**Microplate stacker for plate readers**

**Who and why**
Assay labs run plate readers overnight, but somebody has to change the plates. They need a motorised bench-top stacker that hands plates to the reader one at a time and stacks them again after reading.

**Goals**
- At least 20 plates waiting and 20 read; a full stack weighs up to 4 kg
- Plate on the reader's carrier within 10 s of the call
- Restacks plates without the reader's help
- Reads the barcode on a plate's short side
- No plate drops in a power cut
- Stacks change by hand, without tools

**Must fit**
- Plates: ANSI SLAS, 127.76 × 85.48 × 14.35 mm, flange 2.41 mm high, hollow underneath 111 × 75 mm
- Reader: up to 25 kg, on four 14 mm feet spaced 368 × 422 mm
- Reader's carrier: stops 80 mm either side of the centreline, 99 mm beyond the nearest feet. The plate rests 48 mm above the feet; the carrier's underside is at 44 mm, with a 110 × 64 mm opening below the plate. A 4 mm gauge hole lies 63 mm across and 50.5 mm out from the plate's centre
- Carriers sit up to 1 mm off sideways from reader to reader; the lab must be able to correct this
- Mains 100–240 V through an IEC C14 inlet, 100 W at most; RS-232 on a DE-9

**Limits**
- Bench space 520 × 760 mm in all, with none beside it for the reader; 700 mm free height under a shelf, also while stacks are changed
- 20 kg without reader and plates
- 15–35 °C; wiped with 70% ethanol
- A spilled plate (40 ml) must not reach mains parts

**Making**
- 200 a year
- Made by a sheet-metal and machining shop
- No moulds or press tools for this product; one fitter builds each unit at a bench

**Design reasoning**

The reader fixes most of the layout. Its carrier stops at two points 160 mm apart, so the two stacks stand over those points. A full stack is 4 kg, or 39 N; I size everything that bears it for 50 N.

**From above or from below**

An arm could take plates off the top. Twenty plates stand 287 mm high, so it would need a stroke of nearly 300 mm for each plate. The carrier has an opening under the plate, so a table can come up through it and take the lowest plate instead. The table must sink below the carrier's underside and rise 2 mm past the point where it meets the stack: 38 mm. I choose feeding from below, with the table on a carriage that runs between the stacks. That carriage also does the restacking.

**Holding a stack without power**

Each magazine has two steel catches, 90 mm long, whose lips reach 1.1 mm under the plate's long flanges. Magnets that hold the catches shut would drop the stack in a power cut, so magnets only open them. The lip lies about 8 mm inboard of its pivot, so 25 N a side gives some 195 N mm that closes the catch onto its stop.

Opening turns the catch by 13 degrees and raises the lip 1.7 mm. The table therefore lifts the stack 2 mm first. It then sinks until the lowest flange has passed, and the catches close in the 11.9 mm gap below the next flange. A spring (0.14 N/mm × 7 mm = 1 N) acts 3.6 mm from the pivot, and the catch's own weight adds about 1 N mm: 4.6 N mm in all. The magnet's 1 N at 6.2 mm gives 6.2. That margin is thin: a coil 40 K warmer gives a quarter less force, which uses it up.

The shaft guides plates at 128.6 × 86.4 mm, a little over 0.4 mm clear a side. Lips to top frame is 340 mm, which takes 23 plates.

**A lift in 73 mm of height**

Between the carriage's top and the lowered table's bar there are 73 mm. A vertical ball guide needs its 45 mm block plus 45 mm of stroke, about 90 mm, and would run through the carriage into the rail below. So I lay the drive flat. A slider on the carriage carries two parallel pairs of links, 96 mm long, which keep the table level. A control arm of 48 mm ties the middle of one pair to the carriage, and with that ratio the table rises in a straight line. The slider's 56 mm swing the links from 29 to 73 degrees and lift the table 45.3 mm. The spare height serves plates with high well floors.

At 29 degrees the pull is 50 / tan 29 = 90 N, and the arm carries 50 / sin 29 = 103 N. In use the full stack only bears above about 46 degrees, where the pull is 47 N at most. A Tr8×2 screw needs roughly 90 × 3.5 × tan 17° = 96 N mm at friction 0.2; the NEMA 14 stepper holds 180, and pulls 140 when slow. Its torque curve must still show the 51 that a full stack needs at 10 turns a second. The screw locks itself while friction stays above 0.09. Its pull goes through a lock nut into one flanged bearing, and an Oldham coupling spares the motor the thrust.

The links are 5 × 9 mm aluminium. Bending at the middle bore is 1,050 N mm in each, about 20 MPa, or twice that if an off-centre plate loads one link of a pair alone. Pivots are 4 mm stainless pins in polymer bushes, which need no oil above a drain. Everything that rises stays within the carrier's opening, with 2.7 mm left beside the links where they lean out furthest, at about 57 degrees.

For the traverse, a toothed belt moves 40 mm a turn, so 160 mm takes four turns. A second screw would need 80 turns at 2 mm lead. The carriage rides on one 15 mm ball guide, and a pin in a slot of the bed stops it at 84 mm either side. A thumb screw through the wall furthest from the reader locks it for carrying.

**Meeting the reader**

The reader stands in four turned sockets, each held by an off-centre screw. Turning all four by 42 degrees shifts it 1 mm sideways and 0.4 mm fore and aft, which the feet's 0.5 mm play absorbs. Slotted brackets would move freely both ways but could creep under a 25 kg reader. A 4 mm pin dropped through the datum plate into the carrier's gauge hole shows when it is right.

The magazines stand on that datum plate, 6 mm aluminium on five posts, one of them in the middle of the reader's side. A lever turns a cam whose sloping pocket draws each magazine down and against the opening's far edge. Sensors report the cam and the seated magazine.

**Making two hundred**

Tray, deck and housing are 1.5 mm steel, laser-cut and powder-coated; tray and housing are folded. There is about 0.78 m² of it, so 2 mm sheet would add 3 kg and use up the mass margin. Clinch nuts give threads in thin sheet. The magazine walls need grooves and screw ports over 346 mm, so they are sawn from an extruded profile; its die is neither mould nor press tool. The flat plates are laser-cut, then drilled and reamed. Catches are sawn and milled from free-cutting steel, which the magnets attract, and nickel-plated. Motors, guides, belt, screw, bushes, sensors, scanner, inlet and the 24 V, 50 W supply are bought.

A spill lands in the drives' bay, which has eight drain holes. A 12 mm rubber kerb separates it from supply and board, and 40 ml over 417 × 198 mm stands only 0.5 mm deep. The deck also carries a welded well, 80 mm square.

The fitter equips the tray with electrics, then adds the bed, carriage, belt and links. Shelf, posts and the wired datum plate follow, then housing, magazines and holders. The deck goes on after these, then its sockets; it lifts off alone for service.

**Against the brief**

- Capacity: met, 23 plates each. Stack weight: met by calculation, 50 N against 39: the links see 40 MPa at most, and 6061-T6 yields at 240.
- Time: to be tested. At 10 turns a second the lift takes about 2.1 s each way; with traverse and catches, about 6 s.
- Power cut: met while the stack lies on its catches; while the table bears it, only the screw's friction holds it, so that is to be tested. Restacking: to be tested, because it depends, like feeding, on the magnets' thin margin; a stronger magnet or softer spring must widen that first. Tool-free change: met; the lever's torque, estimated at up to 0.6 N m, is to be tested.
- Barcode: met only at the right-hand stack, where the scanner looks in. Runs must start there.
- Bench space: met, 458 × 682 mm of 520 × 760 with scanner and parked thumb screw, and about 508 mm wide over the scanner's cable. That leaves 78 mm of depth for the mains and serial plugs.
- Height: met, of 700 mm it takes 510 mm at rest and 611 mm while a magazine is lifted out by its handle. Drawing a clear pane in place would need 820 mm, so under the shelf the magazine comes off first; on the bench that takes 667 mm.
- Mass: met, about 17 kg of 20. Power: met, two magnets at 10 W, two motors at 4 W and the electronics stay within the 50 W supply, which even at 80% efficiency takes 63 W of the 100.
- Plate, mains and serial interfaces: met. Carrier: met for the plate at both stacks if the carrier comes straight in. The middle post stands on the centreline, because 15.5 mm further left it would reach 7 mm into the plate's path: the plates pass 80 − 64 = 16 mm from the centreline, and the post's radius is 8 mm. That leaves 8 mm at either stack for the carrier's rim; the brief does not give its width, so that must still be checked. Reader weight: met if shared evenly, 61 N a foot, 6 mm inboard of the tray's lip: 61 × 20 N mm on 30 mm of lip is 108 MPa of DC01's 140. Uneven feet have still to be worked out.
- Alignment: met sideways. Fore and aft there is no separate adjustment beyond the feet's play, and the reader must be lifted to tighten the sockets.
- Spill: met in the drives' bay; the deck is to be tested. Mains parts lie under it, so it has no open hole, the nine screws along its edge have sealing washers and those of the sockets end in closed nuts. A 1 mm washer in a socket would lift the screw's head, which lies 0.8 mm below the reader's foot, against it. The test has to show whether the deck's edge, which only lies on the tray's flanges, keeps 40 ml out too, and off the inlet in the wall below; if not, it needs a gasket and a drip lip.
- Temperature, and ethanol on the table's rubber pad: to be tested.
- Tooling: met; the magazines' walls and catch blocks need an extrusion die each, but no mould or press tool. One fitter, 200 a year: not shown until the hours per unit are worked out.

Weak spots still to be mended: open lips stand only 0.15 mm behind the guides, and play in the catch's bore takes half of that. The other tolerances must fit in the rest, or the catches must swing further. The handle pivots of the two magazines pass 1.3 mm apart; if they rub in a trial, their caps must be thinner. 
One bars release: the housing is open toward the reader and, with a magazine off, at its seat, and nothing cuts the motors in hardware when the reader or a magazine is away, so the lift could crush a finger. The deck needs a sealed switch that only the standing reader closes, and both this switch and the seat sensors must cut the supply of both motors without the help of software.

Until then, finger protection is missed. I still have to work out where the switch sits, since a screw's head fills the middle of each socket and the brief does not give the height of the reader's underside; what force the lightest reader leaves for it; and the circuit that cuts the motors. The model below does not have this cut-off, and I will not release it until it is in.

design.py (build123d, millimetres) builds the pieces and their assembly, and ends with product, the parts list, where each made piece names the folder of its shop programs. Its other words: bodies: what moves as one, the first standing still; joins: how the copies of a body hold; joints: a tree, each at 0 in the pose drawn; stops: copies that meet at the end of a range; loops: pins that close a linkage; couples: gears, screws, belts and cables; followers: pushed along until they touch; springs: their two ends; order: each copy with the way it comes from, and how far; show: about six seconds of the product at work; carries: the load of its use; yearly: how many are made in a year; spec: the ratings, loads, sizes and flows of such a product; harnesses: wires and cables with their ends, holds and runs, cut to length. Part 1 of 3:

FILE: design.py
"""Two-magazine microplate stacker, seen from the reader's side."""
from math import cos, radians, sin, sqrt, tan

from build123d import *


# Chassis
T, R, SEAM = 1.5, 2, 0.25                       # sheet, its inside bend radius, the gap at box corners
BEND = T + R
HALF_W, DEPTH, FLANGE, FOOT_H = 210, 656, 20, 8
FLOOR_Z, DECK_Z, SHELF_Z = FOOT_H + T, 76, 103
LEDGE_Y, STEP_Y, SHELF_Y = 462, 475, 521       # the deck lies on the shelf's ledge and lifts off alone
RIM_X = 200.5
DECK_SCREWS = [(x, 10.5) for x in (-165, 0, 165)] + [(x, y) for y in (33, 242, 454) for x in (-RIM_X, RIM_X)]
SOCKETS = [(x, y) for y in (30, 452) for x in (-184, 184)]
SOCKET_D, SOCKET_H, SOCKET_BORE, SOCKET_WAIST = 20, 25, 15, (17.5, 2, 7)       # waist: across, from, to
SOCKET_FLOOR, SOCKET_SEAT, SOCKET_THROW = 10, 5.2, 1.5
DECK_SEAL = (4.2, 8, 1)                         # washers under the deck's screws: bore, outside, thickness
SOCKET_SCREWS = [(x, y + SOCKET_THROW) for x, y in SOCKETS]
WELL, WELL_W, WELL_H, WELL_R = (9, 371), 80, 38, 3              # square tube
REAR_HOLES = [(70, 62), (148.5, 62), (109, 19)]
POSTS = [(x, y) for y in (487, 645) for x in (-199, 199)]       # the far pair
MID_POST, POST_D, MID_POST_D, MID_POST_TAP = (0, POSTS[0][1]), 20, 16, 11       # midway between the plates' paths
FEET = [(x, y) for y in (60, 580) for x in (-184, 184)]
# A kerb keeps spills in the drives' bay from the electrics, and the bay drains to the bench
KERB_Y, KERB, DRAIN_D = 451, (10, 12), 8
DRAINS = [(side * x, y) for side in (-1, 1) for x, y in ((50, 512), (50, 577), (180, 500), (100, 640))]

# Electrics
INLET, INLET_BODY, INLET_EARS = (-138.5, 38), (56, 28), [(0, -20), (0, 20)]   # IEC 60320 C14, fuses 5 x 20
ROCKER_X, C14_X = -18.5, 17.5
# In the bought switch, a sprung plunger in the rocker's stem snaps over the crest of the contact blade
ROCKER_Z, ROCKER_TILT, ROCKER_HEEL, TRUNNION, STEM = 1, 12, (9, -2), (2, 14), (5.5, 13)        # trunnion and stem: across, long
PLUNGER_D, PLUNGER_L, SNAP_L, SNAP_FREE, SNAP_WIRE = 3, 9, 9, 14, 0.35
BLADE, BLADE_DEPTH, BLADE_SLOPE, SWITCH_ROOM = (5, 12, 0.6), 16, 15, 13
PLUNGER_REACH = (BLADE_DEPTH * cos(radians(BLADE_SLOPE)) - PLUNGER_D / 2) / cos(radians(ROCKER_TILT + BLADE_SLOPE)) + PLUNGER_D / 2
SERIAL, SERIAL_POSTS = (37.5, 51), [(-12.5, 0), (12.5, 0)]                    # DE-9
SERIAL_BODY, JACK_THREAD, JACK_PITCH = (19.3, 10.7), 2.85, 0.635              # posts 4-40 UNC
SERIAL_PINS = [(2.77 * (i - (n - 1) / 2), y) for n, y in ((5, 1.42), (4, -1.42)) for i in range(n)]
SUPPLY, SUPPLY_SCREWS, SUPPLY_RISE = (-90, 220), [(0, -27.5), (0, 27.5)], 10
EARTH, DECK_EARTH, LAMP, GROMMET = (-170, 110), (-170, 190), (150, 80), (486, 78)        # earths and lamp
EARTH_L, EARTH_RINGS, RING_T = 16, (1.6, 5.6, 6.4), 0.8         # the inlet's earth lies lowest, under a nut of its own
BOARD, BOARD_SIZE, BOARD_T, BOARD_R, BOARD_RISE = (125, 345), (130, 100), 1.6, 3, 8
BOARD_HOLES = [(x, y) for x in (-60, 60) for y in (-45, 45)]
SENSOR_HOLES, SENSOR_T, SENSOR_L = (8, 18), 5, 25
TERMINAL_PITCH, TAB_PITCH, TIE_HOLE, MOUNT_H = 9.5, 18, 4.5, 3.5
# Cable ties, on mounts or through holes: x, y, and the bundle's way in degrees
FLOOR_TIES = {"ac": (-120, 110, 90), "dc1": (-30, 180, 90), "dc2": (45, 270, 90), "rs1": (60, 75, 90), "rs2": (147, 260, 90),
              "x1": (50, 425, 180), "x2": (-60, 425, 180), "z1": (164, 422, 90), "z2": (166, 570, 90), "z3": (55, 632, 180),
              "h1": (197, 422, 90), "h2": (197, 555, 90), "b1": (181, 428, 90)}
HEAD_TIES = {"k0": (150, 90, 180), "k1": (70, 88, 180), "k2": (20, 84, 180), "k3": (0, -25, 270), "k4": (-188, 50, 270),
             "k5": (-197, -50, 270), "k6": (188, 45, 270)}
STAGE_TIES = {"c1": (45, 81, 0), "c2": (-25, 54, 180)}

# Head: x from the middle, y from the stacks' centres, z from the magazines' seat
STACK_X, STACK_Y, SEAT_Z, DATUM_T = 80, 551, 158, 6
STACKS = (-STACK_X, STACK_X)
POST_H = SEAT_Z - DATUM_T - SHELF_Z
HOOD_X, HOOD_Y, HOOD_Z = 212, (-77.5, 107), (-29.5, 16)
HOOD_MOUTHS = [((-183, 0), -6), ((0, 190), 2)]                  # for the reader's carrier: x from and to, top
SKIRT_Y, SKIRT_Z = -50, -54                                     # with the reader in place, it keeps fingers from the drives
HOOD_SCREWS = [(y, -DATUM_T / 2) for y in (-40, 70)]
SCANNER_Z, SCANNER_SCREWS = -16.5, (-11, 11)
WIRE_HOLE, HEAD_PLUG = (180, 76), (110, 90, 5)                  # the head's loom unplugs on the datum plate
# With a magazine off, the alignment pin drops through a corner of its seat into the reader's carrier
ALIGN_HOLE, ALIGN_D, ALIGN_L, ALIGN_PARK, ALIGN_SINK = (63, 50.5), 4, 50, (-140, 97), 4

# Magazine, for SBS plates 127.76 x 85.48 x 14.35
PLATE, PLATE_HOLLOW = (127.76, 85.48, 14.35), 2
MAG_X, MAG_Y, MAG_R, MAG_H, WALL = 72.5, 54, 8, 346, 2
GUIDE_X, GUIDE_Y, WINDOW_X, SILL_Z, TOP_T = 64.3, 43.2, 39, 38.5, 3          # SBS nest, 128.6 x 86.4
RIB_Y, WALL_Y = 30, GUIDE_Y + 0.2               # the walls' guides
LEAD_IN, FUNNEL = 1.5, (2.4, 9)                 # for plates from above, and from below (out, up)
PORT_X, PORT_Y, PORT_DEPTH, GROOVE_X, GROOVE_W = 52, 50, 11, 48, 2.5
PORTS = [(x, y) for y in (-PORT_Y, PORT_Y) for x in (-PORT_X, PORT_X)]
GROOVE_Y, PANE_T, PANE_H = MAG_Y - WALL - GROOVE_W, 2, 313      # a pane slides up and out, to let a hand in
HANDLE_Z, HANDLE_L, HANDLE_W, HANDLE_T = 318, 72, 22, 3
HANDLE_HANG, HANDLE_POSE = 33.6, (33.6, 28)
WAVE, WAVE_GAP = (8.4, 16, 0.5), 0.85           # DIN 137 A8, of strip 0.5
PIVOT_D, PIVOT_L, CAP_D, CAP_T = 8, WAVE_GAP + HANDLE_T, 26, 3
# The magazine's foot, its catches, their magnets and the sensors
BLOCK_Z, BLOCK_X, BLOCK_TOP, BLOCK_LEAD, SEAT_PLAY = -5, 57, 16, 1, 0.4
# The lips stand 11 above the bench, so a spare plate under the magazine lifts the stack off them
LIP, LIP_RAMP, CATCH_PIN, CATCH_SWING = (41.65, 6), (42.9, 0.5), (50, -1.2), 13
CATCH_X, CATCH_W, CATCH_H, CATCH_HEEL, TAIL_X, TAIL_Y = 45, 12, 15, (-4.3, -2.6), 20, 49.5
CATCH_PIN_D, CATCH_PIN_L, CATCH_PIN_X, CATCH_BORE, CATCH_BORE_L = 3, 16, 34.3, 3.15, 11
CATCH_TOP = LIP[1] + LIP_RAMP[1] - CATCH_PIN[1]
SILL_X, BAY_X, RECESS = WINDOW_X - 0.2, CATCH_X + 0.4, (2 * TAIL_X + 2, 10, 11.7)
BAY_Z = CATCH_PIN[1] + Vector(sum(LIP_RAMP) - CATCH_PIN[0], CATCH_TOP).rotate(Axis.Z, -CATCH_SWING).Y
SPRING_Y, SPRING_Z, SPRING_L, SPRING_FREE = 46.4, 0.5, 18, 25
SPRING_D, SPRING_WIRE, SPRING_SEAT, SPRING_SINK, SPRING_ROOM = 3, 0.3, 3.5, 1.5, 5
MAGNET, MAGNET_Y, MAGNET_SCREWS, MAGNET_LUG, MAGNET_GAP = (32, 15, 10), 62.6, (-20, 20), 3, 0.4
EYE_X, EYE_Z, EYE_SCREWS, SEAT_EYE = 80, 10, (-11, 11), (MAG_X + 1.5, -25)
SEAT_SENSOR_L, SEAT_SENSOR_W = 40, 8            # a kind that reaches as far on the aluminium wall as on steel
KEY, KEY_D, KEY_L, KEY_OUT = (-47.9, 4.5), 3, 10, 3.5           # turned end for end, a magazine stands on this pin, 13 high
# Held to both sides of a magazine's foot, the release clamps pull its catches open; they are kept on the tray's far wall
RELEASE, RELEASE_GAP, RELEASE_MAGNETS, DISC = (2 * BLOCK_X, 20, 6), 1, [(-10, 0), (10, 0)], (8, 5)
RELEASE_PARKS, RELEASE_KEY_HOLE = [(60, 30), (60, 65)], 6

# Magazine holder
CAM_Z, CAM_R, CAM_T, CAM_D = 29, 11, 5.6, 8
CAM_NOTCH, CAM_PIN, CAM_FLAG, CAM_PIN_D = 8.3, 10, 55, 3
CAM_POCKET, CAM_SLOT, CAM_FLANK, CAM_DEPTH, CAM_THROW = 4.4, 3.4, 2.5, 3.5, 0.9
BRIDGE_T, BRIDGE_X, BRIDGE_SCREW_X, BRIDGE_SCREW_Z = 6, 74, 68.5, 22
STAY_W, STAY_T, STAY_H, STAY_FOOT = 8, 6, 28, 17
BRIDGE_Y = -MAG_Y - 1.5 - STAY_T                # its face toward the magazine
KEEPER_D, KEEPER_L, KEEPER_CONE = 6, 12, 2.25
KEEPER_Z = CAM_Z + CAM_POCKET + CAM_FLANK - CAM_THROW - KEEPER_D / 2
# The keeper is set 0.2 further out than drawn, so that the locked cam bears on it with its wave washer's 100 N
KEEPER_TIP = KEEPER_CONE - BRIDGE_Y - WAVE_GAP - CAM_T
NYLON_T, LEVER_D, LEVER_L, LEVER_TAIL = 1.6, 4, 40, 8
LEVER_OUT = CAM_T + WAVE_GAP + BRIDGE_T + NYLON_T + LEVER_D / 2
LEVER_POSE, LOCKED = (50, 9), 90                # degrees from upright, where the holder is open
LOCK_EYE = (-CAM_R - 0.6, 0)

# Traverse: y from the stacks' centres
TABLE_X, REACH, PLATE_T = 76.5, 84, 8
BED_Z = FLOOR_Z + PLATE_T
BED_SCREWS = [(-140, 52), (142, 20), (-70, -75), (70, -75)]
BED_WINDOW_L, BED_WINDOWS = 184, [(-39, 48), (26, 24)]          # y and width
X_RAIL = dict(w=15, h=10, length=230, pitch=40, count=6, sink=4.5, top=16, block=(58.8, 32), holes=25, thread=4)
Z_RAIL = dict(w=12, h=8, length=120, pitch=25, count=5, sink=4.5, top=13, block=(45.4, 27), holes=20, thread=3.5)
CARRIAGE_Z = BED_Z + X_RAIL["top"]
STAGE_Z = CARRIAGE_Z + PLATE_T
STOP_PIN, STOP_D = (35, 49), 6
TONGUE, TRANSPORT_L, TRANSPORT_OUT = (45, 99.5), 12, 8
TRANSPORT = (TONGUE[0] - REACH, CARRIAGE_Z + PLATE_T / 2)
PATCH_FREE, PATCH_ARC, PATCH_DEPTH, PATCH_SQUEEZE = 1.6, 90, 0.5, 0.01        # two threads at each end stay bare
BELT_Y, BELT_W, BELT_T, PULLEY_X, PULLEY_R = -38, 6, 0.8, 125, 6.1            # GT2, 20 teeth
BELT_Z = STAGE_Z - PULLEY_R
CLAMP_SCREWS = [(0, BELT_Y - 6.5), (0, BELT_Y + 6.5)]
X_MOTOR_Y, IDLER_Y, IDLER_SCREWS = BELT_Y - 21, BELT_Y - 5, [(-11, -20), (11, -20)]
MOTOR_W, MOTOR_L, MOTOR_SHAFT = 35, 34, 24                                    # NEMA 14
MOTOR_HOLES = [(x, y) for x in (-13, 13) for y in (-13, 13)]
X_MOTOR_FEET, Z_MOTOR_FEET, BEARING_FEET = (-22, 22), (-10, 10), (-7, 7)

# Lift, a straight-line linkage: x from the table's centre
LINK_L, LINK_W, LINK_T, LINK_ANGLE, LINK_SPAN, TIE_AT = 96, 9, 5, 29, 64, 66
BAR_W, BAR_L, PLAY, PIN_D, TIE_D, TIE_TAP = 30, 76, 0.1, 4, 8, 7
BUSH_D, BUSH_L, BUSH_FLANGE = 5.5, 6, (9.5, 0.75)
LINK_Y = BAR_W / 2 + PLAY + BUSH_FLANGE[1]
RUN, RISE = LINK_L * cos(radians(LINK_ANGLE)), LINK_L * sin(radians(LINK_ANGLE))
SLIDER_Z, SLIDER_H = STAGE_Z + Z_RAIL["top"], 22
PIVOT_Z = SLIDER_Z + 18
PIVOTS = (-LINK_SPAN / 2, LINK_SPAN / 2)
TABLE, PAD_T, TABLE_BAR, TABLE_SCREWS = (92, 56, 3), 1.5, 10, [(-18, 0), (18, 0)]
CLEVIS, CLEVIS_GAP, CLEVIS_SCREWS = (16, 40, 37), 15, [(0, -10), (0, 10)]
SLIDE, OVERRUN, LEAD, Z_RAIL_X = 56, 0.5, 2, -55
SCREW_Y, SCREW_Z, SCREW_L = 35, 93, 125
ARM_X, ARM_T, ARM_SCREWS, NUT_SCREWS = BAR_L / 2 - RUN, 6, [(-7, 6), (7, 6)], [(0, -8), (0, 8)]
BEARING_X, Z_MOTOR_X, BEARING_W, BEARING_LIP, BEARING_SEAT = 37, 88, 5, 1, 15.99          # F625, 5 x 16 x 5
JOURNAL_X = BEARING_X + PLATE_T + BEARING_LIP - BEARING_W       # the screw's shoulder
JOURNAL_D, JOURNAL_L, DRIVE_D, DRIVE_L = 5, 12, 4, 8.5
COUPLING_X, COUPLING_D, HUB_L, DISC_L, TENON = 54, 16, 7.5, 6, (4, 2.5)
PIN_GRIP, CLIP_D, CLIP_T = BAR_W / 2 + 2 * PLAY + BUSH_L, 3.2, 0.6            # DIN 6799 3.2

DOWEL_FIT = 0.02                                # holes for dowel pins are reamed so much under
PITCH = {2: 0.4, 3: 0.5, 4: 0.7, 5: 0.8, 6: 1}
CLINCH = {3: (4.2, 6.3, 1.5), 4: (5.4, 7.9, 2), 5: (6.4, 8.7, 2)}             # shank, body, height
FACING = {"+z": Rot(0, 0, 0), "-z": Rot(180, 0, 0), "-y": Rot(90, 0, 0), "+y": Rot(-90, 0, 0), "+x": Rot(0, 90, 0), "-x": Rot(0, -90, 0)}
CUT = Mode.SUBTRACT


def spots(points, level=0, out="+z"):
    """Places on the face that looks toward `out` at that level; the points give the other two axes."""
    k = "xyz".index(out[1])
    return [Pos(*p[:k], level, *p[k:]) * FACING[out] for p in points]


def moved(points, x=0, y=0):
    return [(u + x, v + y) for u, v in points]


def row(xs, y=0):
    return [(x, y) for x in xs]


def column(ys, x=0):
    return [(x, y) for y in ys]


def both(size):
    return -size, size


def block(x, y, z, mode=Mode.ADD):
    with Locations((sum(x) / 2, sum(y) / 2, sum(z) / 2)):
        Box(abs(x[1] - x[0]), abs(y[1] - y[0]), abs(z[1] - z[0]), mode=mode)


def boss(places, d, height):
    with Locations(*places):
        Cylinder(d / 2, height, align=(Align.CENTER, Align.CENTER, Align.MIN))


def drill(places, d, depth):
    with Locations(*places):
        Cylinder(d / 2, depth, align=(Align.CENTER, Align.CENTER, Align.MAX), mode=CUT)


def tap(places, d, depth):
    """A blind thread, its core drilled three pitches deeper."""
    drill(places, d, depth)
    drill(places, d - PITCH[d], depth + 3 * PITCH[d])


def sink(places, d, depth):
    """A clearance hole, countersunk for ISO 10642."""
    drill(places, {3: 3.4, 4: 4.5, 5: 5.5}[d], depth)
    with Locations(*places):
        Cone(0, 1.12 * d, 1.12 * d, align=(Align.CENTER, Align.CENTER, Align.MAX), mode=CUT)


def fold(plane, points, span, t=T, radius=R):
    """A strip with square bends that lies left of the points, drawn out along the plane's normal."""
    line = [Vector(p) for p in points]
    left = [Vector(), *(Vector(a.Y - b.Y, b.X - a.X).normalized() * t for a, b in zip(line, line[1:])), Vector()]
    other = [p + a + b for p, a, b in zip(line, left, left[1:])]
    with BuildSketch(plane.offset(span[0])) as section:
        Polygon(*line, *other[::-1], align=None)
        for k in range(1, len(line) - 1):
            for corner, side in ((line[k], 1), (other[k], -1)):
                fillet(section.vertices().sort_by_distance(corner)[0], radius + t * (left[k].cross(left[k + 1]).Z * side > 0))
    extrude(section.sketch, span[1] - span[0], dir=plane.z_dir)


def turned(*profile):
    """A profile of (radius, z), revolved about z."""
    with BuildSketch(Plane.XZ) as section:
        Polygon(*profile, align=None)
    revolve(section.sketch, Axis.Z)


def tie_places(ties, frame=Pos()):
    return [frame * Pos(x, y) * Rot(0, 0, angle) for x, y, angle in ties.values()]


def rail_holes(rail):
    return row((i - (rail["count"] - 1) / 2) * rail["pitch"] for i in range(rail["count"]))


def block_holes(rail):
    return [(x, y) for x in both(rail["holes"] / 2) for y in both(rail["holes"] / 2)]


# ---------------------------------------------------------------- chassis
def make_tray():
    low, high, far = (z - FOOT_H for z in (DECK_Z - T, SHELF_Z - T, SHELF_Z))
    edge = HALF_W - BEND
    with BuildPart() as tray:
        block(both(edge), (BEND, DEPTH - BEND), (0, T))
        fold(Plane.YZ, [(FLANGE, low), (0, low), (0, 0), (FLANGE, 0)], both(edge))
        fold(Plane.YZ, [(DEPTH - FLANGE, 0), (DEPTH, 0), (DEPTH, far), (DEPTH - FLANGE, far)], both(edge))
        block(both(HALF_W), (0, T), (BEND + T, low - BEND - T))
        block(both(HALF_W), (DEPTH - T, DEPTH), (BEND + T, far - BEND - T))
        lip = HALF_W - FLANGE
        fold(Plane.XZ, [(lip, 0), (HALF_W, 0), (HALF_W, low - BEND)], (FLANGE + T - DEPTH, -FLANGE - T))     # short, so the punch passes the end flanges
        fold(Plane.XZ, [(HALF_W, FLANGE), (HALF_W, low), (lip, low)], (SEAM - LEDGE_Y, -FLANGE - T))
        fold(Plane.XZ, [(HALF_W, FLANGE), (HALF_W, high), (lip, high)], (T - SHELF_Y, -STEP_Y - BEND - 1))
        block((HALF_W - T, HALF_W), (T + SEAM, FLANGE + 2 * T), (BEND + T, low - BEND - T))
        block((HALF_W - T, HALF_W), (T + SEAM, FLANGE - T), (BEND + T, low))
        block((HALF_W - T, HALF_W), (LEDGE_Y + T, STEP_Y), (BEND + T, low))
        block((HALF_W - T, HALF_W), (STEP_Y, DEPTH - T - SEAM), (BEND + T, high - BEND))
        mirror(about=Plane.YZ)
        drill(spots(DECK_SCREWS, low), CLINCH[4][0], T)
        drill(spots(POSTS[:2], high) + spots(POSTS[2:], far), CLINCH[5][0], T)
        drill(spots(FEET + moved(BED_SCREWS, 0, STACK_Y), T), CLINCH[4][0], T)
        drill(spots(moved(BOARD_HOLES, *BOARD), T), CLINCH[3][0], T)
        drill(spots(moved(SUPPLY_SCREWS, *SUPPLY), T), 3.4, T)
        drill(spots(DRAINS, T), DRAIN_D, T)
        with BuildSketch(Plane.XZ), Locations((0, -FOOT_H)):
            with Locations(INLET):
                RectangleRounded(INLET_BODY[0] + 0.6, INLET_BODY[1] + 0.6, 1)
            with Locations(*moved(INLET_EARS, *INLET)):
                Circle(CLINCH[3][0] / 2)
            with Locations(SERIAL):
                RectangleRounded(SERIAL_BODY[0] + 0.3, SERIAL_BODY[1] + 0.3, 1.5)
            with Locations(*moved(SERIAL_POSTS, *SERIAL)):
                Circle(3.1 / 2)
            with Locations(*REAR_HOLES):
                Circle(3.4 / 2)
        extrude(amount=-T, mode=CUT)
        drill(spots(moved([LAMP], 0, -FOOT_H), DEPTH, "+y"), 8, T)
        drill(spots(moved([TRANSPORT], 0, -FOOT_H), DEPTH, "+y"), CLINCH[5][0], T)
        drill(spots(moved([GROMMET], 0, -FOOT_H), HALF_W, "+x"), 7, T)
    return tray.part


def make_kerb():
    with BuildPart() as kerb:
        block(both(HALF_W - T), both(KERB[0] / 2), (0, KERB[1]))
    return kerb.part


def make_deck():
    with BuildPart() as deck:
        block(both(HALF_W - 2), (2, STEP_Y - R), (0, T))
        with BuildSketch(), Locations(WELL):
            RectangleRounded(WELL_W - 2 * T, WELL_W - 2 * T, WELL_R - T)
        extrude(amount=T, mode=CUT)
        drill(spots(DECK_SCREWS, T), 4.5, T)
        drill(spots(SOCKET_SCREWS, T), CLINCH[4][0], T)
    return deck.part


def make_shelf():
    step = SHELF_Z - DECK_Z
    with BuildPart() as shelf:
        fold(Plane.YZ, [(LEDGE_Y, -T), (STEP_Y + T, -T), (STEP_Y + T, step), (SHELF_Y, step)], both(HALF_W - 2))
        drill(spots(POSTS[:2] + [MID_POST], step + T), 5.5, T)
    return shelf.part


def make_well():
    with BuildPart() as well:
        with BuildSketch():
            RectangleRounded(WELL_W, WELL_W, WELL_R)
            offset(amount=-T, mode=CUT)
        extrude(amount=-WELL_H)
    return well.part


def make_well_floor():
    with BuildPart() as floor:
        with BuildSketch():
            RectangleRounded(WELL_W - 1, WELL_W - 1, WELL_R)
        extrude(amount=T)
    return floor.part


def make_socket():
    with BuildPart() as socket:
        r, bore, (waist, low, high) = SOCKET_D / 2, SOCKET_BORE / 2, SOCKET_WAIST
        turned((0, 0), (r + 1, 0), (r + 1, low), (waist / 2, low), (waist / 2, high), (r, high), (r, SOCKET_H - 0.5), (r - 0.5, SOCKET_H),
               (bore + 0.8, SOCKET_H), (bore, SOCKET_H - 0.8), (bore, SOCKET_FLOOR), (0, SOCKET_FLOOR))
        screw_hole = spots([(0, SOCKET_THROW)], SOCKET_FLOOR)
        drill(screw_hole, 4.5, SOCKET_FLOOR)
        drill(screw_hole, 8, SOCKET_FLOOR - SOCKET_SEAT)
    return socket.part


def make_post():
    with BuildPart() as post:
        boss([Pos()], POST_D, POST_H)
        chamfer(post.edges().filter_by(GeomType.CIRCLE), 0.5)
        Hole(5.5 / 2)
    return post.part


def make_middle_post():
    with BuildPart() as post:
        boss([Pos()], MID_POST_D, POST_H)
        chamfer(post.edges().filter_by(GeomType.CIRCLE), 0.5)
        tap([FACING["-z"]], 5, MID_POST_TAP)
    return post.part


def make_board():
    with BuildPart() as board:
        with BuildSketch():
            RectangleRounded(*BOARD_SIZE, BOARD_R)
        extrude(amount=BOARD_T)
        drill(spots(BOARD_HOLES, BOARD_T), 3.2, BOARD_T)
    return board.part


# ---------------------------------------------------------------- head
HEAD_POSTS = moved(POSTS, 0, -STACK_Y)
MAGNET_HOLES = [(x + dx, y) for x in STACKS for y in (MAGNET_Y, -MAGNET_Y) for dx in MAGNET_SCREWS]
EYE_HOLES = [(x, y) for x in both(STACK_X + EYE_X) for y in EYE_SCREWS]
STAYS = [(x + dx, BRIDGE_Y + STAY_T / 2) for x in STACKS for dx in both(BRIDGE_SCREW_X)]
SEAT_EYES = [Pos(side * (STACK_X + SEAT_EYE[0]), SEAT_EYE[1]) * Rot(0, 0, angle) for side, angle in ((-1, 0), (1, 180))]


def make_datum_plate():
    half, near, far = HOOD_X - T - 0.3, HOOD_Y[0] + T + 1, HOOD_Y[1] - T - 1
    with BuildPart() as plate:
        with BuildSketch():
            with Locations((0, (near + far) / 2)):
                RectangleRounded(2 * half, far - near, 2)
            with Locations(*row(both(half))):   # passes the scanner's screws
                RectangleRounded(8, 36, 3, mode=CUT)
            with Locations(*row(STACKS)):
                RectangleRounded(*(2 * (guide + FUNNEL[0] + SEAT_PLAY) for guide in (GUIDE_X, GUIDE_Y)), 2, mode=CUT)
                RectangleRounded(2 * (BAY_X + 1), 2 * (MAG_Y + 1), 0.5, mode=CUT)       # room for the open catches
            with Locations(*row(STACKS, -SEAT_PLAY / 2)):       # the holder drives the magazine against the far edge
                RectangleRounded(2 * (BLOCK_X + SEAT_PLAY), 2 * MAG_Y + SEAT_PLAY, 0.2, mode=CUT)
            with Locations(WIRE_HOLE):
                SlotOverall(34, 16, mode=CUT)
        extrude(amount=-DATUM_T)
        drill([tie * Pos(0, y) for tie in tie_places(HEAD_TIES) for y in both(4)], TIE_HOLE, DATUM_T)
        sink(spots(HEAD_POSTS), 5, DATUM_T)
        sink(spots(STAYS, -DATUM_T, "-z"), 3, DATUM_T)
        drill(spots(MAGNET_HOLES + EYE_HOLES), 3, DATUM_T)
        drill([eye * Pos(-x, 0) for eye in SEAT_EYES for x in SENSOR_HOLES], 2, DATUM_T)
        drill(spots(moved(row(STACKS), *ALIGN_HOLE)), ALIGN_D, DATUM_T)
        drill(spots([ALIGN_PARK]), ALIGN_D + 0.2, ALIGN_SINK)
        tap(spots(HOOD_SCREWS, half, "+x") + spots(HOOD_SCREWS, -half, "-x"), 3, 8)
    return plate.part


def make_housing():
    (near, far), (low, top) = HOOD_Y, HOOD_Z
    with BuildPart() as housing:
        fold(Plane.YZ, [(far, low), (far, top), (near, top), (near, low)], both(HOOD_X - BEND))
        fold(Plane.XZ, [(HOOD_X, low), (HOOD_X, top), (-HOOD_X, top), (-HOOD_X, low)], (BEND - far, -near - BEND))
        for y in (near, far - T):
            block(both(HOOD_X), (y, y + T), (low, top - BEND - T))
        for x in (-HOOD_X, HOOD_X - T):
            block((x, x + T), (near + T + SEAM, far - T - SEAM), (low, top - BEND - T))
            block((x, x + T), (SKIRT_Y, far - T - SEAM), (SKIRT_Z, low))
        block(both(HOOD_X), (far - T, far), (SKIRT_Z, low))
        for span, z in HOOD_MOUTHS:
            block(span, (near, near + T), (low, z), CUT)
        drill(spots(row(both(199), -15), near, "-y"), 2.5, T)
        drill(spots([ALIGN_PARK], top), ALIGN_D + 1, T)
        with BuildSketch(Plane.XY.offset(top)):
            with Locations(*row(STACKS)):
                RectangleRounded(2 * (MAG_X + 1), 2 * (MAG_Y + 1), MAG_R + 1)
            with Locations(*row(STACKS, BRIDGE_Y + 7)):
                RectangleRounded(2 * BRIDGE_X + 1.6, 15.6, 1)
        extrude(amount=-T, mode=CUT)
        drill(spots(HOOD_SCREWS + row(SCANNER_SCREWS, SCANNER_Z), HOOD_X, "+x") + spots(HOOD_SCREWS, -HOOD_X, "-x"), 3.4, T)
        block((HOOD_X - T, HOOD_X), both(7), (SCANNER_Z - 5, SCANNER_Z + 5), CUT)   # the scanner's window
    return housing.part


def make_holder_stay():
    """Its foot takes a knock on the magazine"""
    half = STAY_T / 2
    with BuildPart() as stay:
        with BuildSketch() as outline:
            Polygon((half, 0), (half, STAY_H), (-half, STAY_H), (-half, STAY_T), (half - STAY_FOOT, STAY_T), (half - STAY_FOOT, 0), align=None)
            fillet(outline.vertices().sort_by_distance((-half, STAY_T))[0], 2)
        extrude(amount=STAY_W)
        drill(spots([(BRIDGE_SCREW_Z, STAY_W / 2)], -half, "-x"), 3, STAY_T)
        tap(spots([(0, STAY_W / 2)], 0, "-y"), 3, 8)
    return stay.part


def make_holder_bridge():
    """Its origin is on the cam's axis, on the face toward the magazine."""
    with BuildPart() as bridge:
        with BuildSketch() as outline:
            Polygon((0, -6), (BRIDGE_X, -11), (BRIDGE_X, 1), (16.5, 6.5), (16.5, 9.5), (0, 9.5), align=None)
            mirror(about=Plane.YZ)
            fillet(outline.vertices().filter_by(lambda v: abs(v.X) > BRIDGE_X - 1), 2)
            with Locations((0, -1.5)):
                Circle(9.5)
        extrude(amount=BRIDGE_T)
        drill(spots([(0, 0)], BRIDGE_T), CAM_D, BRIDGE_T)
        drill(spots([(CAM_PIN, 0)], BRIDGE_T), CAM_PIN_D - DOWEL_FIT, BRIDGE_T)
        drill(spots(row(both(BRIDGE_SCREW_X), BRIDGE_SCREW_Z - CAM_Z), BRIDGE_T), 3.4, BRIDGE_T)
        tap(spots(moved(row(-x for x in SENSOR_HOLES), *LOCK_EYE), 0, "-z"), 2, 3.6)
    return bridge.part


def cam_notches():
    """Two gaps in the cam's rim: the ends of one meet the stop pin, the other has passed the sensor when it is locked."""
    with BuildSketch() as notches:
        for start, sweep in ((0, LOCKED), (180, CAM_FLAG)):
            SlotArc(Edge.make_circle(CAM_PIN, start_angle=start, end_angle=start + sweep), 2 * (CAM_PIN - CAM_NOTCH))
    return notches.sketch


def cam_pockets():
    """An off-centre pocket, and the slot by which the keeper leaves it when the lever is upright."""
    with BuildSketch() as pocket, Locations((CAM_THROW, 0)):
        Circle(CAM_POCKET)
    with BuildSketch() as slot, Locations((0, CAM_R / 2 + 1)):
        SlotCenterToCenter(CAM_R + 2, CAM_SLOT, rotation=90)
    return pocket.sketch, slot.sketch


def make_holder_cam():
    """The pocket's sloping flank draws the keeper's cone down and away, which clamps both sides of the magazine"""
    with BuildPart() as cam:
        r, end = CAM_D / 2 - 0.025, LEVER_OUT + 4
        turned((0, 0), (CAM_R, 0), (CAM_R, CAM_T), (r, CAM_T), (r, end - 0.5), (r - 0.5, end), (0, end))
        for pocket in cam_pockets():
            extrude(pocket, CAM_DEPTH, dir=(0, 0, 1), mode=CUT)
            extrude(offset(pocket, CAM_FLANK, mode=Mode.PRIVATE), CAM_FLANK, dir=(0, 0, 1), taper=45, mode=CUT)
        extrude(cam_notches(), CAM_T, dir=(0, 0, 1), mode=CUT)
        drill(spots([(0, LEVER_OUT)], CAM_D / 2, "+y"), LEVER_D - DOWEL_FIT, CAM_D)
    return cam.part


# ---------------------------------------------------------------- magazine
def wall_section():
    back, groove, rib = MAG_Y - WALL, GROOVE_Y, RIB_Y + WALL / 2
    with BuildSketch() as section:
        Polygon((MAG_X, 0), (MAG_X, MAG_Y), (WINDOW_X, MAG_Y), (WINDOW_X, back), (GROOVE_X, back), (GROOVE_X, groove),
                (GROOVE_X - 5, groove), (GROOVE_X - 5, groove - WALL), (GROOVE_X, groove - WALL), (GROOVE_X, WALL_Y),
                (PORT_X + 3.5, WALL_Y), (PORT_X + 3.5, back), (MAG_X - WALL, back), (MAG_X - WALL, rib), (GUIDE_X, rib),
                (GUIDE_X, rib - WALL), (MAG_X - WALL, rib - WALL), (MAG_X - WALL, 0), align=None)
        fillet(section.vertices().sort_by_distance((MAG_X, MAG_Y))[0], MAG_R)
        fillet(section.vertices().sort_by_distance((MAG_X - WALL, back))[0], MAG_R - WALL)
        fillet(section.vertices().filter_by(lambda v: 0 < v.Y <= rib or v.X < PORT_X + 4), 0.5)
        with Locations((PORT_X, PORT_Y)):       # an open screw port
            Circle((3 - PITCH[3]) / 2, mode=CUT)
            Rectangle(5, 1.3, align=(Align.MIN, Align.CENTER), mode=CUT)
        mirror(about=Plane.XZ)
    return section.sketch


def make_side_wall():
    with BuildPart() as wall:
        extrude(wall_section(), MAG_H, dir=(0, 0, 1))
        with BuildSketch(Plane.XZ):
            Polygon((GUIDE_X, 0), (GUIDE_X + FUNNEL[0], 0), (GUIDE_X, FUNNEL[1]), align=None)
        extrude(amount=RIB_Y + WALL, both=True, mode=CUT)
        block((WINDOW_X, BLOCK_X + 0.2), both(MAG_Y), (0, BLOCK_TOP), CUT)
        ports = column(both(PORT_Y), PORT_X)
        drill(spots(ports, MAG_H) + spots(ports, BLOCK_TOP, "-z"), 3, PORT_DEPTH)
        drill(spots([(0, HANDLE_Z)], MAG_X, "+x"), CLINCH[4][0], WALL)
        drill(spots([(0, EYE_Z)], MAG_X, "+x"), 6, WALL)        # the stack sensor looks through
    return wall.part


def make_top_frame():
    with BuildPart() as frame:
        with BuildSketch():
            RectangleRounded(2 * MAG_X, 2 * MAG_Y, MAG_R)
            RectangleRounded(2 * GUIDE_X, 2 * GUIDE_Y, 1.5, mode=CUT)
            with Locations(*column(both(GROOVE_Y + 5))):        # the panes pass
                RectangleRounded(2 * GROOVE_X, 10, 0.5, mode=CUT)
                RectangleRounded(24, 16, 2, mode=CUT)           # for a fingertip
        extrude(amount=TOP_T)
        chamfer(frame.faces().sort_by(Axis.Z)[-1].inner_wires()[0].edges(), LEAD_IN)
        drill(spots(PORTS, TOP_T), 3.4, TOP_T)
    return frame.part


def make_pane():
    with BuildPart() as pane:
        with BuildSketch():
            RectangleRounded(2 * GROOVE_X - 0.8, PANE_H, 3, align=(Align.CENTER, Align.MIN))
        extrude(amount=PANE_T)
    return pane.part


def block_section():
    with BuildSketch() as section:
        Polygon((GUIDE_Y + FUNNEL[0], BLOCK_Z), (MAG_Y - BLOCK_LEAD, BLOCK_Z), (MAG_Y, BLOCK_Z + BLOCK_LEAD), (MAG_Y, SILL_Z),
                (GUIDE_Y + LEAD_IN, SILL_Z), (GUIDE_Y, SILL_Z - LEAD_IN), (GUIDE_Y, BLOCK_Z + FUNNEL[1]), align=None)
    return section.sketch


def make_catch_block():
    """Sill and catch bearing of one long side, drawn for the far one. The bay's roof stops the catch both ways."""
    across, (length, width, top) = (GUIDE_Y, MAG_Y), RECESS
    with BuildPart() as sill:
        extrude(Plane.YZ * block_section(), BLOCK_X, both=True)
        for side in (-1, 1):
            block((side * SILL_X, side * BLOCK_X), across, (BLOCK_TOP, SILL_Z), CUT)
        with BuildSketch(Plane.XZ):
            Polygon((BLOCK_X - BLOCK_LEAD, BLOCK_Z), (BLOCK_X, BLOCK_Z), (BLOCK_X, BLOCK_Z + BLOCK_LEAD), align=None)
            mirror(about=Plane.YZ)
        extrude(amount=-MAG_Y, mode=CUT)
        block(both(BAY_X), across, (BLOCK_Z, BAY_Z), CUT)
        with BuildSketch(Plane.XY.offset(BAY_Z)), Locations((0, TAIL_Y + width / 2)):
            SlotCenterToCenter(length, width)
        extrude(amount=top - BAY_Z, mode=CUT)
        sink(spots(row(both(PORT_X), PORT_Y), BLOCK_Z, "-z"), 3, BLOCK_TOP - BLOCK_Z)
        # The catch's pins slide in, and the screws keep them there
        drill(spots([CATCH_PIN], BLOCK_X, "+x"), CATCH_PIN_D + DOWEL_FIT, 2 * BLOCK_X)
        drill(spots([(0, SPRING_Y)], BAY_Z, "-z"), SPRING_SEAT, SPRING_Z + SPRING_L - BAY_Z)
    return sill.part


def make_keeper_block():
    """The catch block on the holder's side."""
    with BuildPart() as sill:
        add(make_catch_block())
        drill(spots([(0, KEEPER_Z)], MAG_Y, "+y"), KEEPER_D, MAG_Y - GUIDE_Y)
        drill(spots([KEY], MAG_Y, "+y"), KEY_D - DOWEL_FIT, KEY_L - KEY_OUT + 0.5)
    return sill.part


def make_catch():
    """Its origin is on its pins. It leans inward, so the stack's weight holds its tail on the block."""
    (lip_y, lip_z), seat, (ramp, _), (tail, _) = moved([LIP, (SPRING_Y, SPRING_Z), LIP_RAMP, (TAIL_Y, 0)], -CATCH_PIN[0], -CATCH_PIN[1])
    back, low, top, swing = lip_y + CATCH_W, CATCH_HEEL[1], CATCH_HEEL[1] + CATCH_H, radians(CATCH_SWING)
    knee = (MAGNET_Y - MAGNET[1] / 2 - MAGNET_GAP - CATCH_PIN[0] - back * cos(swing)) / sin(swing)
    with BuildPart() as catch:
        with BuildSketch(Plane.YZ):             # the ramp centres a plate on the lips; the sloping back lies flat to the magnet when open
            Polygon((lip_y, lip_z), (lip_y, lip_z - 0.6), CATCH_HEEL, (back, low), (back, knee), (back - (top - knee) * tan(swing), top),
                    (tail, top), (tail, CATCH_TOP), (ramp + LIP_RAMP[1], CATCH_TOP), (ramp, lip_z), align=None)
        extrude(amount=CATCH_X, both=True)
        for side in (-1, 1):
            block((side * TAIL_X, side * CATCH_X), (tail, back), (CATCH_TOP, top), CUT)
        drill(spots([(0, 0)], CATCH_X, "+x") + spots([(0, 0)], -CATCH_X, "-x"), CATCH_BORE, CATCH_BORE_L)
        with BuildSketch(Plane.XY.offset(seat[1] + SPRING_SINK)), Locations((0, seat[0] - 4)):     # room for the spring
            SlotCenterToCenter(8, SPRING_ROOM, rotation=90)
        extrude(amount=lip_z, mode=CUT)
        drill(spots([(0, seat[0])], lip_z), SPRING_SEAT, lip_z - seat[1])
    return catch.part


def make_release_clamp():
    """Its ends bear on the catch block, and the catch swings into the gap between them."""
    length, width, high = RELEASE
    with BuildPart() as clamp:
        block(both(length / 2), both(width / 2), (-high, 0))
        block(both(BAY_X + 2), both(width / 2), (-RELEASE_GAP, 0), CUT)
        drill(spots(RELEASE_MAGNETS, -RELEASE_GAP), DISC[0] + 0.1, DISC[1])
        drill(spots(row(both(KEY[0]))), RELEASE_KEY_HOLE, high)         # it goes over the key pin, either way up
    return clamp.part


def make_catch_spring():
    return ring(SPRING_D - 2 * SPRING_WIRE, SPRING_D, SPRING_L)


def make_handle():
    """Drawn upright, with its origin on the pivots' axis."""
    half, top = MAG_X + WAVE_GAP + HANDLE_T, HANDLE_L + HANDLE_T
    with BuildPart() as handle:
        fold(Plane.XZ, [(half, 0), (half, top), (-half, top), (-half, 0)], both(HANDLE_W / 2), HANDLE_T, MAG_R)
        for x in (-half, half - HANDLE_T):
            boss(spots([(0, 0)], x, "+x"), HANDLE_W, HANDLE_T)
        drill(spots([(0, 0)], half, "+x"), PIVOT_D + 0.2, 2 * half)
    return handle.part


def make_handle_pivot():
    with BuildPart() as pivot:
        r, top = PIVOT_D / 2 - 0.05, PIVOT_L + CAP_T
        turned((0, 0), (r, 0), (r, PIVOT_L), (CAP_D / 2, PIVOT_L), (CAP_D / 2, top - 1), (CAP_D / 2 - 1, top), (0, top))
        sink(spots([(0, 0)], top), 4, top)
    return pivot.part


# ---------------------------------------------------------------- traverse
X_MOTOR_SCREWS = moved(row(X_MOTOR_FEET), -PULLEY_X, X_MOTOR_Y + PLATE_T / 2)
IDLER_BOLTS = moved(IDLER_SCREWS, PULLEY_X, IDLER_Y)
X_HOME = (STOP_PIN[0] + REACH + STOP_D / 2 + 0.5, STOP_PIN[1])
Z_HOME = (ARM_X - OVERRUN - 0.5, SCREW_Y)
STAGE_SCREWS = (column(Z_MOTOR_FEET, Z_MOTOR_X - PLATE_T / 2) + column(BEARING_FEET, BEARING_X + PLATE_T / 2))
STAGE_SCREWS = moved(STAGE_SCREWS, 0, SCREW_Y) + moved(CLEVIS_SCREWS, PIVOTS[1])


def make_bed():
    with BuildPart() as bed:
        with BuildSketch():
            with Locations((0, -11)):
                RectangleRounded(312, 148, 5)
            with Locations(STOP_PIN):           # the ends of this slot stop the carriage
                SlotCenterToCenter(2 * REACH - 1, STOP_D + 1, mode=CUT)
            for y, width in BED_WINDOWS:
                with Locations((0, y)):
                    RectangleRounded(BED_WINDOW_L, width, 5, mode=CUT)
        extrude(amount=PLATE_T)
        drill(spots(BED_SCREWS, PLATE_T), 4.5, PLATE_T)
        drill(spots(rail_holes(X_RAIL), PLATE_T), 3, PLATE_T)
        drill(spots(IDLER_BOLTS, PLATE_T), 4, PLATE_T)
        drill(spots(moved(row(SENSOR_HOLES), *X_HOME), PLATE_T), 2, PLATE_T)
        sink(spots(X_MOTOR_SCREWS, 0, "-z"), 4, PLATE_T)
    return bed.part


def motor_plate(height, width, feet):
    """Its origin is on the motor's axis; it stands on its lower edge."""
    with BuildPart() as plate:
        with BuildSketch() as outline:
            with Locations((0, -height)):
                Rectangle(width, height + MOTOR_W / 2 + 0.5, align=(Align.CENTER, Align.MIN))
            fillet(outline.vertices().group_by(Axis.Y)[-1], 3)
            Circle(11.2, mode=CUT)
        extrude(amount=PLATE_T)
        drill(spots(MOTOR_HOLES, PLATE_T), 3.4, PLATE_T)
        tap(spots(row(feet, PLATE_T / 2), -height, "-y"), 4, 10)
    return plate.part


def make_traverse_motor_plate():
    return motor_plate(BELT_Z - BED_Z, 54, X_MOTOR_FEET)


def make_idler_bracket():
    """It slides in its slots to tension the belt."""
    axle = BELT_Z - BED_Z
    with BuildPart() as bracket:
        fold(Plane.YZ, [(-28, 0), (0, 0), (0, axle + 8)], both(21), HANDLE_T, HANDLE_T + 1)
        with BuildSketch(), Locations(*IDLER_SCREWS):
            SlotCenterToCenter(6, 4.5)
        extrude(amount=HANDLE_T, mode=CUT)
        drill(spots([(0, axle)], 0, "+y"), 5.5, HANDLE_T)
    return bracket.part


def make_carriage():
    with BuildPart() as carriage:
        x, y = TONGUE
        with BuildSketch() as outline:
            Polygon((-118, -25), (-11, -25), (-11, BELT_Y - 11), (11, BELT_Y - 11), (11, -25), (118, -25), (118, 57),
                    (x + 8, 57), (x + 8, y), (x - 8, y), (x - 8, 57), (-80, 57), (-118, 19), align=None)
            fillet(outline.vertices(), 3)
            with Locations((ARM_X - OVERRUN, SCREW_Y)):
                RectangleRounded(OVERRUN + ARM_T + SLIDE, 12, 1, align=(Align.MIN, Align.CENTER), mode=CUT)
        extrude(amount=PLATE_T)
        drill(spots(block_holes(X_RAIL), PLATE_T), 3.4, PLATE_T)
        drill(spots(moved(rail_holes(Z_RAIL), Z_RAIL_X) + CLAMP_SCREWS, PLATE_T), 3, PLATE_T)
        drill(spots(moved(row(-x for x in SENSOR_HOLES), *Z_HOME), PLATE_T), 2, PLATE_T)
        drill(spots([STOP_PIN], PLATE_T), STOP_D - DOWEL_FIT, PLATE_T)
        drill(spots([(u, v - 5.5) for u, v, _ in STAGE_TIES.values()] + [(x, STAGE_TIES["c1"][1] + 5.5)], PLATE_T), TIE_HOLE, PLATE_T)
        drill(spots([(x, PLATE_T / 2)], y, "+y"), 5.5, 7.5)
        sink(spots(STAGE_SCREWS, 0, "-z"), 4, PLATE_T)
    return carriage.part


def make_belt_clamp():
    with BuildPart() as clamp:
        with BuildSketch():
            RectangleRounded(20, 22, 2)
        extrude(amount=TOP_T)
        drill(spots(moved(CLAMP_SCREWS, 0, -BELT_Y), TOP_T), 3.4, TOP_T)
    return clamp.part


# ---------------------------------------------------------------- lift
def make_slider():
    with BuildPart() as slider:
        block(both(BAR_L / 2), both(BAR_W / 2), (0, SLIDER_H))
        drill(spots(row(PIVOTS, PIVOT_Z - SLIDER_Z), BAR_W / 2, "+y"), PIN_D, BAR_W)
        drill(spots(block_holes(Z_RAIL), SLIDER_H), 3.4, SLIDER_H)
        tap(spots(ARM_SCREWS, BAR_L / 2, "+x"), 4, 12)
    return slider.part


def make_nut_arm():
    """Its origin is at the slider's lower edge; the tongue runs in the carriage's slot, and the home sensor feels its steel."""
    high, low, rail = SCREW_Z - SLIDER_Z, STAGE_Z + 1 - SLIDER_Z, Z_RAIL["w"] / 2 + 2
    with BuildPart() as arm:
        with BuildSketch() as outline:
            Polygon((-BAR_W / 2, 0), (rail, 0), (rail, low + 3), (SCREW_Y - 11, low + 3), (SCREW_Y - 11, low), (SCREW_Y - 4, low),
                    (SCREW_Y - 4, low - 8), (SCREW_Y + 4, low - 8), (SCREW_Y + 4, low), (SCREW_Y + 11, low), (SCREW_Y + 11, high + 13),
                    (SCREW_Y - 11, high + 13), (SCREW_Y - 11, 12), (-BAR_W / 2, 12), align=None)
            fillet(outline.vertices(), 1)
            with Locations((SCREW_Y, high)):
                Circle(5.25, mode=CUT)
        extrude(amount=ARM_T)
        drill(spots(ARM_SCREWS, ARM_T), 4.5, ARM_T)
        drill(spots(moved(NUT_SCREWS, SCREW_Y, high), ARM_T), 3, ARM_T)
    return arm.part


def make_link():
    with BuildPart() as link:
        with BuildSketch(), Locations((LINK_L / 2, 0)):
            SlotCenterToCenter(LINK_L, LINK_W)
        extrude(amount=LINK_T)
        drill(spots(row((0, LINK_L / 2, LINK_L)), LINK_T), BUSH_D, LINK_T)
        drill(spots([(TIE_AT, 0)], LINK_T), 3.4, LINK_T)
    return link.part


def make_link_tie():
    with BuildPart() as tie:
        Cylinder(TIE_D / 2, 2 * LINK_Y)
        tap(spots([(0, 0)], LINK_Y) + spots([(0, 0)], -LINK_Y, "-z"), 3, TIE_TAP)
    return tie.part


def make_link_pin():
    with BuildPart() as pin:
        r, groove = PIN_D / 2 - 0.02, PIN_GRIP + CLIP_T + 0.1
        turned((0, 0), (r, 0), (r, PIN_GRIP), (CLIP_D / 2, PIN_GRIP), (CLIP_D / 2, groove), (r, groove), (r, groove + 1.2),
               (r - 0.3, groove + 1.5), (0, groove + 1.5))
        mirror(about=Plane.XY)
    return pin.part


def pivot_bar(length, pivots):
    with BuildPart() as bar:
        Box(length, BAR_W, TABLE_BAR)
        drill(spots(row(pivots), BAR_W / 2, "+y"), PIN_D, BAR_W)
    return bar.part


def make_control_arm():
    return pivot_bar(LINK_L / 2 + TABLE_BAR, both(LINK_L / 4))

def make_table_bar():
    with BuildPart() as bar:
        add(pivot_bar(BAR_L, PIVOTS))
        drill(spots(TABLE_SCREWS, TABLE_BAR / 2), 3, TABLE_BAR)
    return bar.part


def make_table():
    with BuildPart() as table:
        with BuildSketch():
            RectangleRounded(*TABLE[:2], 2)
        extrude(amount=TABLE[2])
        sink(spots(TABLE_SCREWS, TABLE[2]), 3, TABLE[2])
    return table.part


def make_table_pad():
    """It grips the plate, and keeps the wells' clear floors off the metal."""
    with BuildPart() as pad:
        with BuildSketch():
            RectangleRounded(*TABLE[:2], 2)
        extrude(amount=PAD_T)
    return pad.part


def make_clevis():
    length, width, height = CLEVIS
    with BuildPart() as clevis:
        block(both(length / 2), both(width / 2), (0, height))
        block(both(length / 2), both(LINK_Y), (height - CLEVIS_GAP, height), CUT)
        drill(spots([(0, PIVOT_Z - STAGE_Z)], width / 2, "+y"), BUSH_D, width)
        tap(spots(CLEVIS_SCREWS, 0, "-z"), 4, 10)
    return clevis.part


def make_lift_motor_plate():
    return motor_plate(SCREW_Z - STAGE_Z, MOTOR_W + 1, Z_MOTOR_FEET)


def make_bearing_plate():
    height = SCREW_Z - STAGE_Z
    with BuildPart() as plate:
        with BuildSketch():
            Circle(12)
            Rectangle(24, height, align=(Align.CENTER, Align.MAX))
        extrude(amount=PLATE_T)
        drill(spots([(0, 0)], PLATE_T), BEARING_SEAT, PLATE_T)
        tap(spots(row(BEARING_FEET, PLATE_T / 2), -height, "-y"), 4, 10)
    return plate.part


# ---------------------------------------------------------------- bought parts, outside only
def screw(standard, d, length):
    head, high = {4762: {3: (5.5, 3), 4: (7, 4), 5: (8.5, 5)}, 7045: {2: (4, 1.6), 3: (5.6, 2.4)},
                  7380: {3: (5.7, 1.65), 4: (7.6, 2.2), 5: (9.5, 2.75)}, 10642: {d: (2.24 * d, 0)}, 4026: {d: (d, 0)}}[standard][d]
    r, h = d / 2, head / 2
    crown = {4762: [(r, 0), (h, 0), (h, high)], 7045: [(r, 0), (h, 0), (h, 0.45 * high), (0.85 * h, 0.8 * high), (0.6 * h, high)],
             7380: [(r, 0), (h, 0), (h, 0.15 * high), (0.8 * h, 0.6 * high), (0.42 * h, high)],
             10642: [(r, r - h), (h, 0)], 4026: [(r, 0)]}[standard]
    with BuildPart() as part:
        turned((0, -length), (r, -length), *crown, (0, high))
        with BuildSketch(Plane.XY.offset(high)):
            RegularPolygon(0.3 * d, 6)
        extrude(amount=-0.35 * d, mode=CUT)
    return part.part


def ring(bore, outside, high):
    with BuildPart() as part:
        turned((bore / 2, 0), (outside / 2, 0), (outside / 2, high), (bore / 2, high))
    return part.part


def rod(d, length):
    with BuildPart() as part:
        boss([Pos()], d, length)
        chamfer(part.edges().filter_by(GeomType.CIRCLE), d / 10)
    return part.part


def clinch_nut(d):
    shank, body, high = CLINCH[d]
    with BuildPart() as part:
        turned((d / 2, -0.9), (shank / 2, -0.9), (shank / 2, 0), (body / 2, 0), (body / 2, high), (d / 2, high))
    return part.part


def closed_nut(d):
    """A clinch nut with a blind thread, so that no spill runs down the screw."""
    with BuildPart() as part:
        shank, body, high = CLINCH[d][0] / 2 + 0.01, CLINCH[d][1] / 2, 9.6      # oversize until it is pressed in
        turned((d / 2, -0.9), (shank, -0.9), (shank, 0), (body, 0), (body, high), (0, high), (0, 6), (d / 2, 6))
    return part.part


def hexagon(flats, high, bore=0, stud=0):
    with BuildPart() as part:
        with BuildSketch():
            RegularPolygon(flats / 2, 6, major_radius=False)
        extrude(amount=high)
        drill(spots([(0, 0)], high), bore, high - stud / 10)
        if stud:
            boss(spots([(0, 0)], -stud), bore, stud)
    return part.part


def e_clip():
    with BuildPart() as part:
        add(ring(CLIP_D, 7, CLIP_T))
        block((0, 4), both(1.35), (0, CLIP_T), CUT)
    return part.part


def weld_stud():
    with BuildPart() as part:
        turned((0, 0), (2.75, 0), (2.75, 0.8), (2, 0.8), (2, EARTH_L), (0, EARTH_L))
    return part.part


def keeper():
    with BuildPart() as part:
        r = KEEPER_D / 2
        turned((0, -KEEPER_L), (r, -KEEPER_L), (r, -KEEPER_CONE), (r - KEEPER_CONE, 0), (0, 0))
        with BuildSketch(Plane.XY.offset(-KEEPER_L)):
            RegularPolygon(1.5, 6, major_radius=False)
        extrude(amount=3.5, mode=CUT)
    return part.part


def alignment_pin():
    with BuildPart() as part:
        boss([Pos()], ALIGN_D - 0.04, ALIGN_L)
        chamfer(part.edges().sort_by(Axis.Z)[0], 0.5)
        boss([Pos(0, 0, ALIGN_L)], 6, 1)
    return part.part


def locking_patch():
    """Nylon fused into one side of the thumb screw's thread; it lies in the nut from parked to screwed home."""
    with BuildPart() as part:
        with BuildSketch(Plane.XZ), Locations((2.5 - PATCH_DEPTH, -TRANSPORT_L / 2)):
            Rectangle(PATCH_DEPTH + PATCH_SQUEEZE, TRANSPORT_L - 2 * PATCH_FREE, align=(Align.MIN, Align.CENTER))
        revolve(axis=Axis.Z, revolution_arc=PATCH_ARC)
    return part.part


def thumb_screw():
    with BuildPart() as part:
        turned((0, -TRANSPORT_L), (2, -TRANSPORT_L), (2.5, 0.5 - TRANSPORT_L), (2.5, 0), (5, 0), (5, 7.5), (10, 7.5), (10, 11.5), (0, 11.5))
        add(locking_patch(), mode=CUT)
    return part.part


def bush():
    with BuildPart() as part:
        (flange, thick), bore, r = BUSH_FLANGE, PIN_D / 2 + 0.01, BUSH_D / 2 + 0.02      # oversize until it is pressed in
        turned((bore, 0), (flange / 2, 0), (flange / 2, thick), (r, thick), (r, BUSH_L), (bore, BUSH_L))
    return part.part


def earth_tab():
    with BuildPart() as part:
        fold(Plane.YZ, [(-8, 0), (0, 0), (0, 5), (11, 5)], both(6.3 / 2), 0.8, 0.8)
    return part.part


def tie_mount():
    with BuildPart() as part:
        block(both(6.25), both(6.25), (0, 1))
        block(both(4), both(2.5), (0, MOUNT_H))
        block(both(1.6), both(2.5), (1, MOUNT_H - 1), CUT)
    return part.part


def foot():
    with BuildPart() as part:
        turned((2.2, 0), (10, 0), (9, -FOOT_H), (4.5, -FOOT_H), (4.5, -3), (2.2, -3))
    return part.part


def blade_line(half, under=0):
    """The blade's two slopes from the rocker's axis, on its face or so far under it."""
    return [(y, -BLADE_DEPTH - under - abs(y) * tan(radians(BLADE_SLOPE))) for y in (-half, 0, half)]
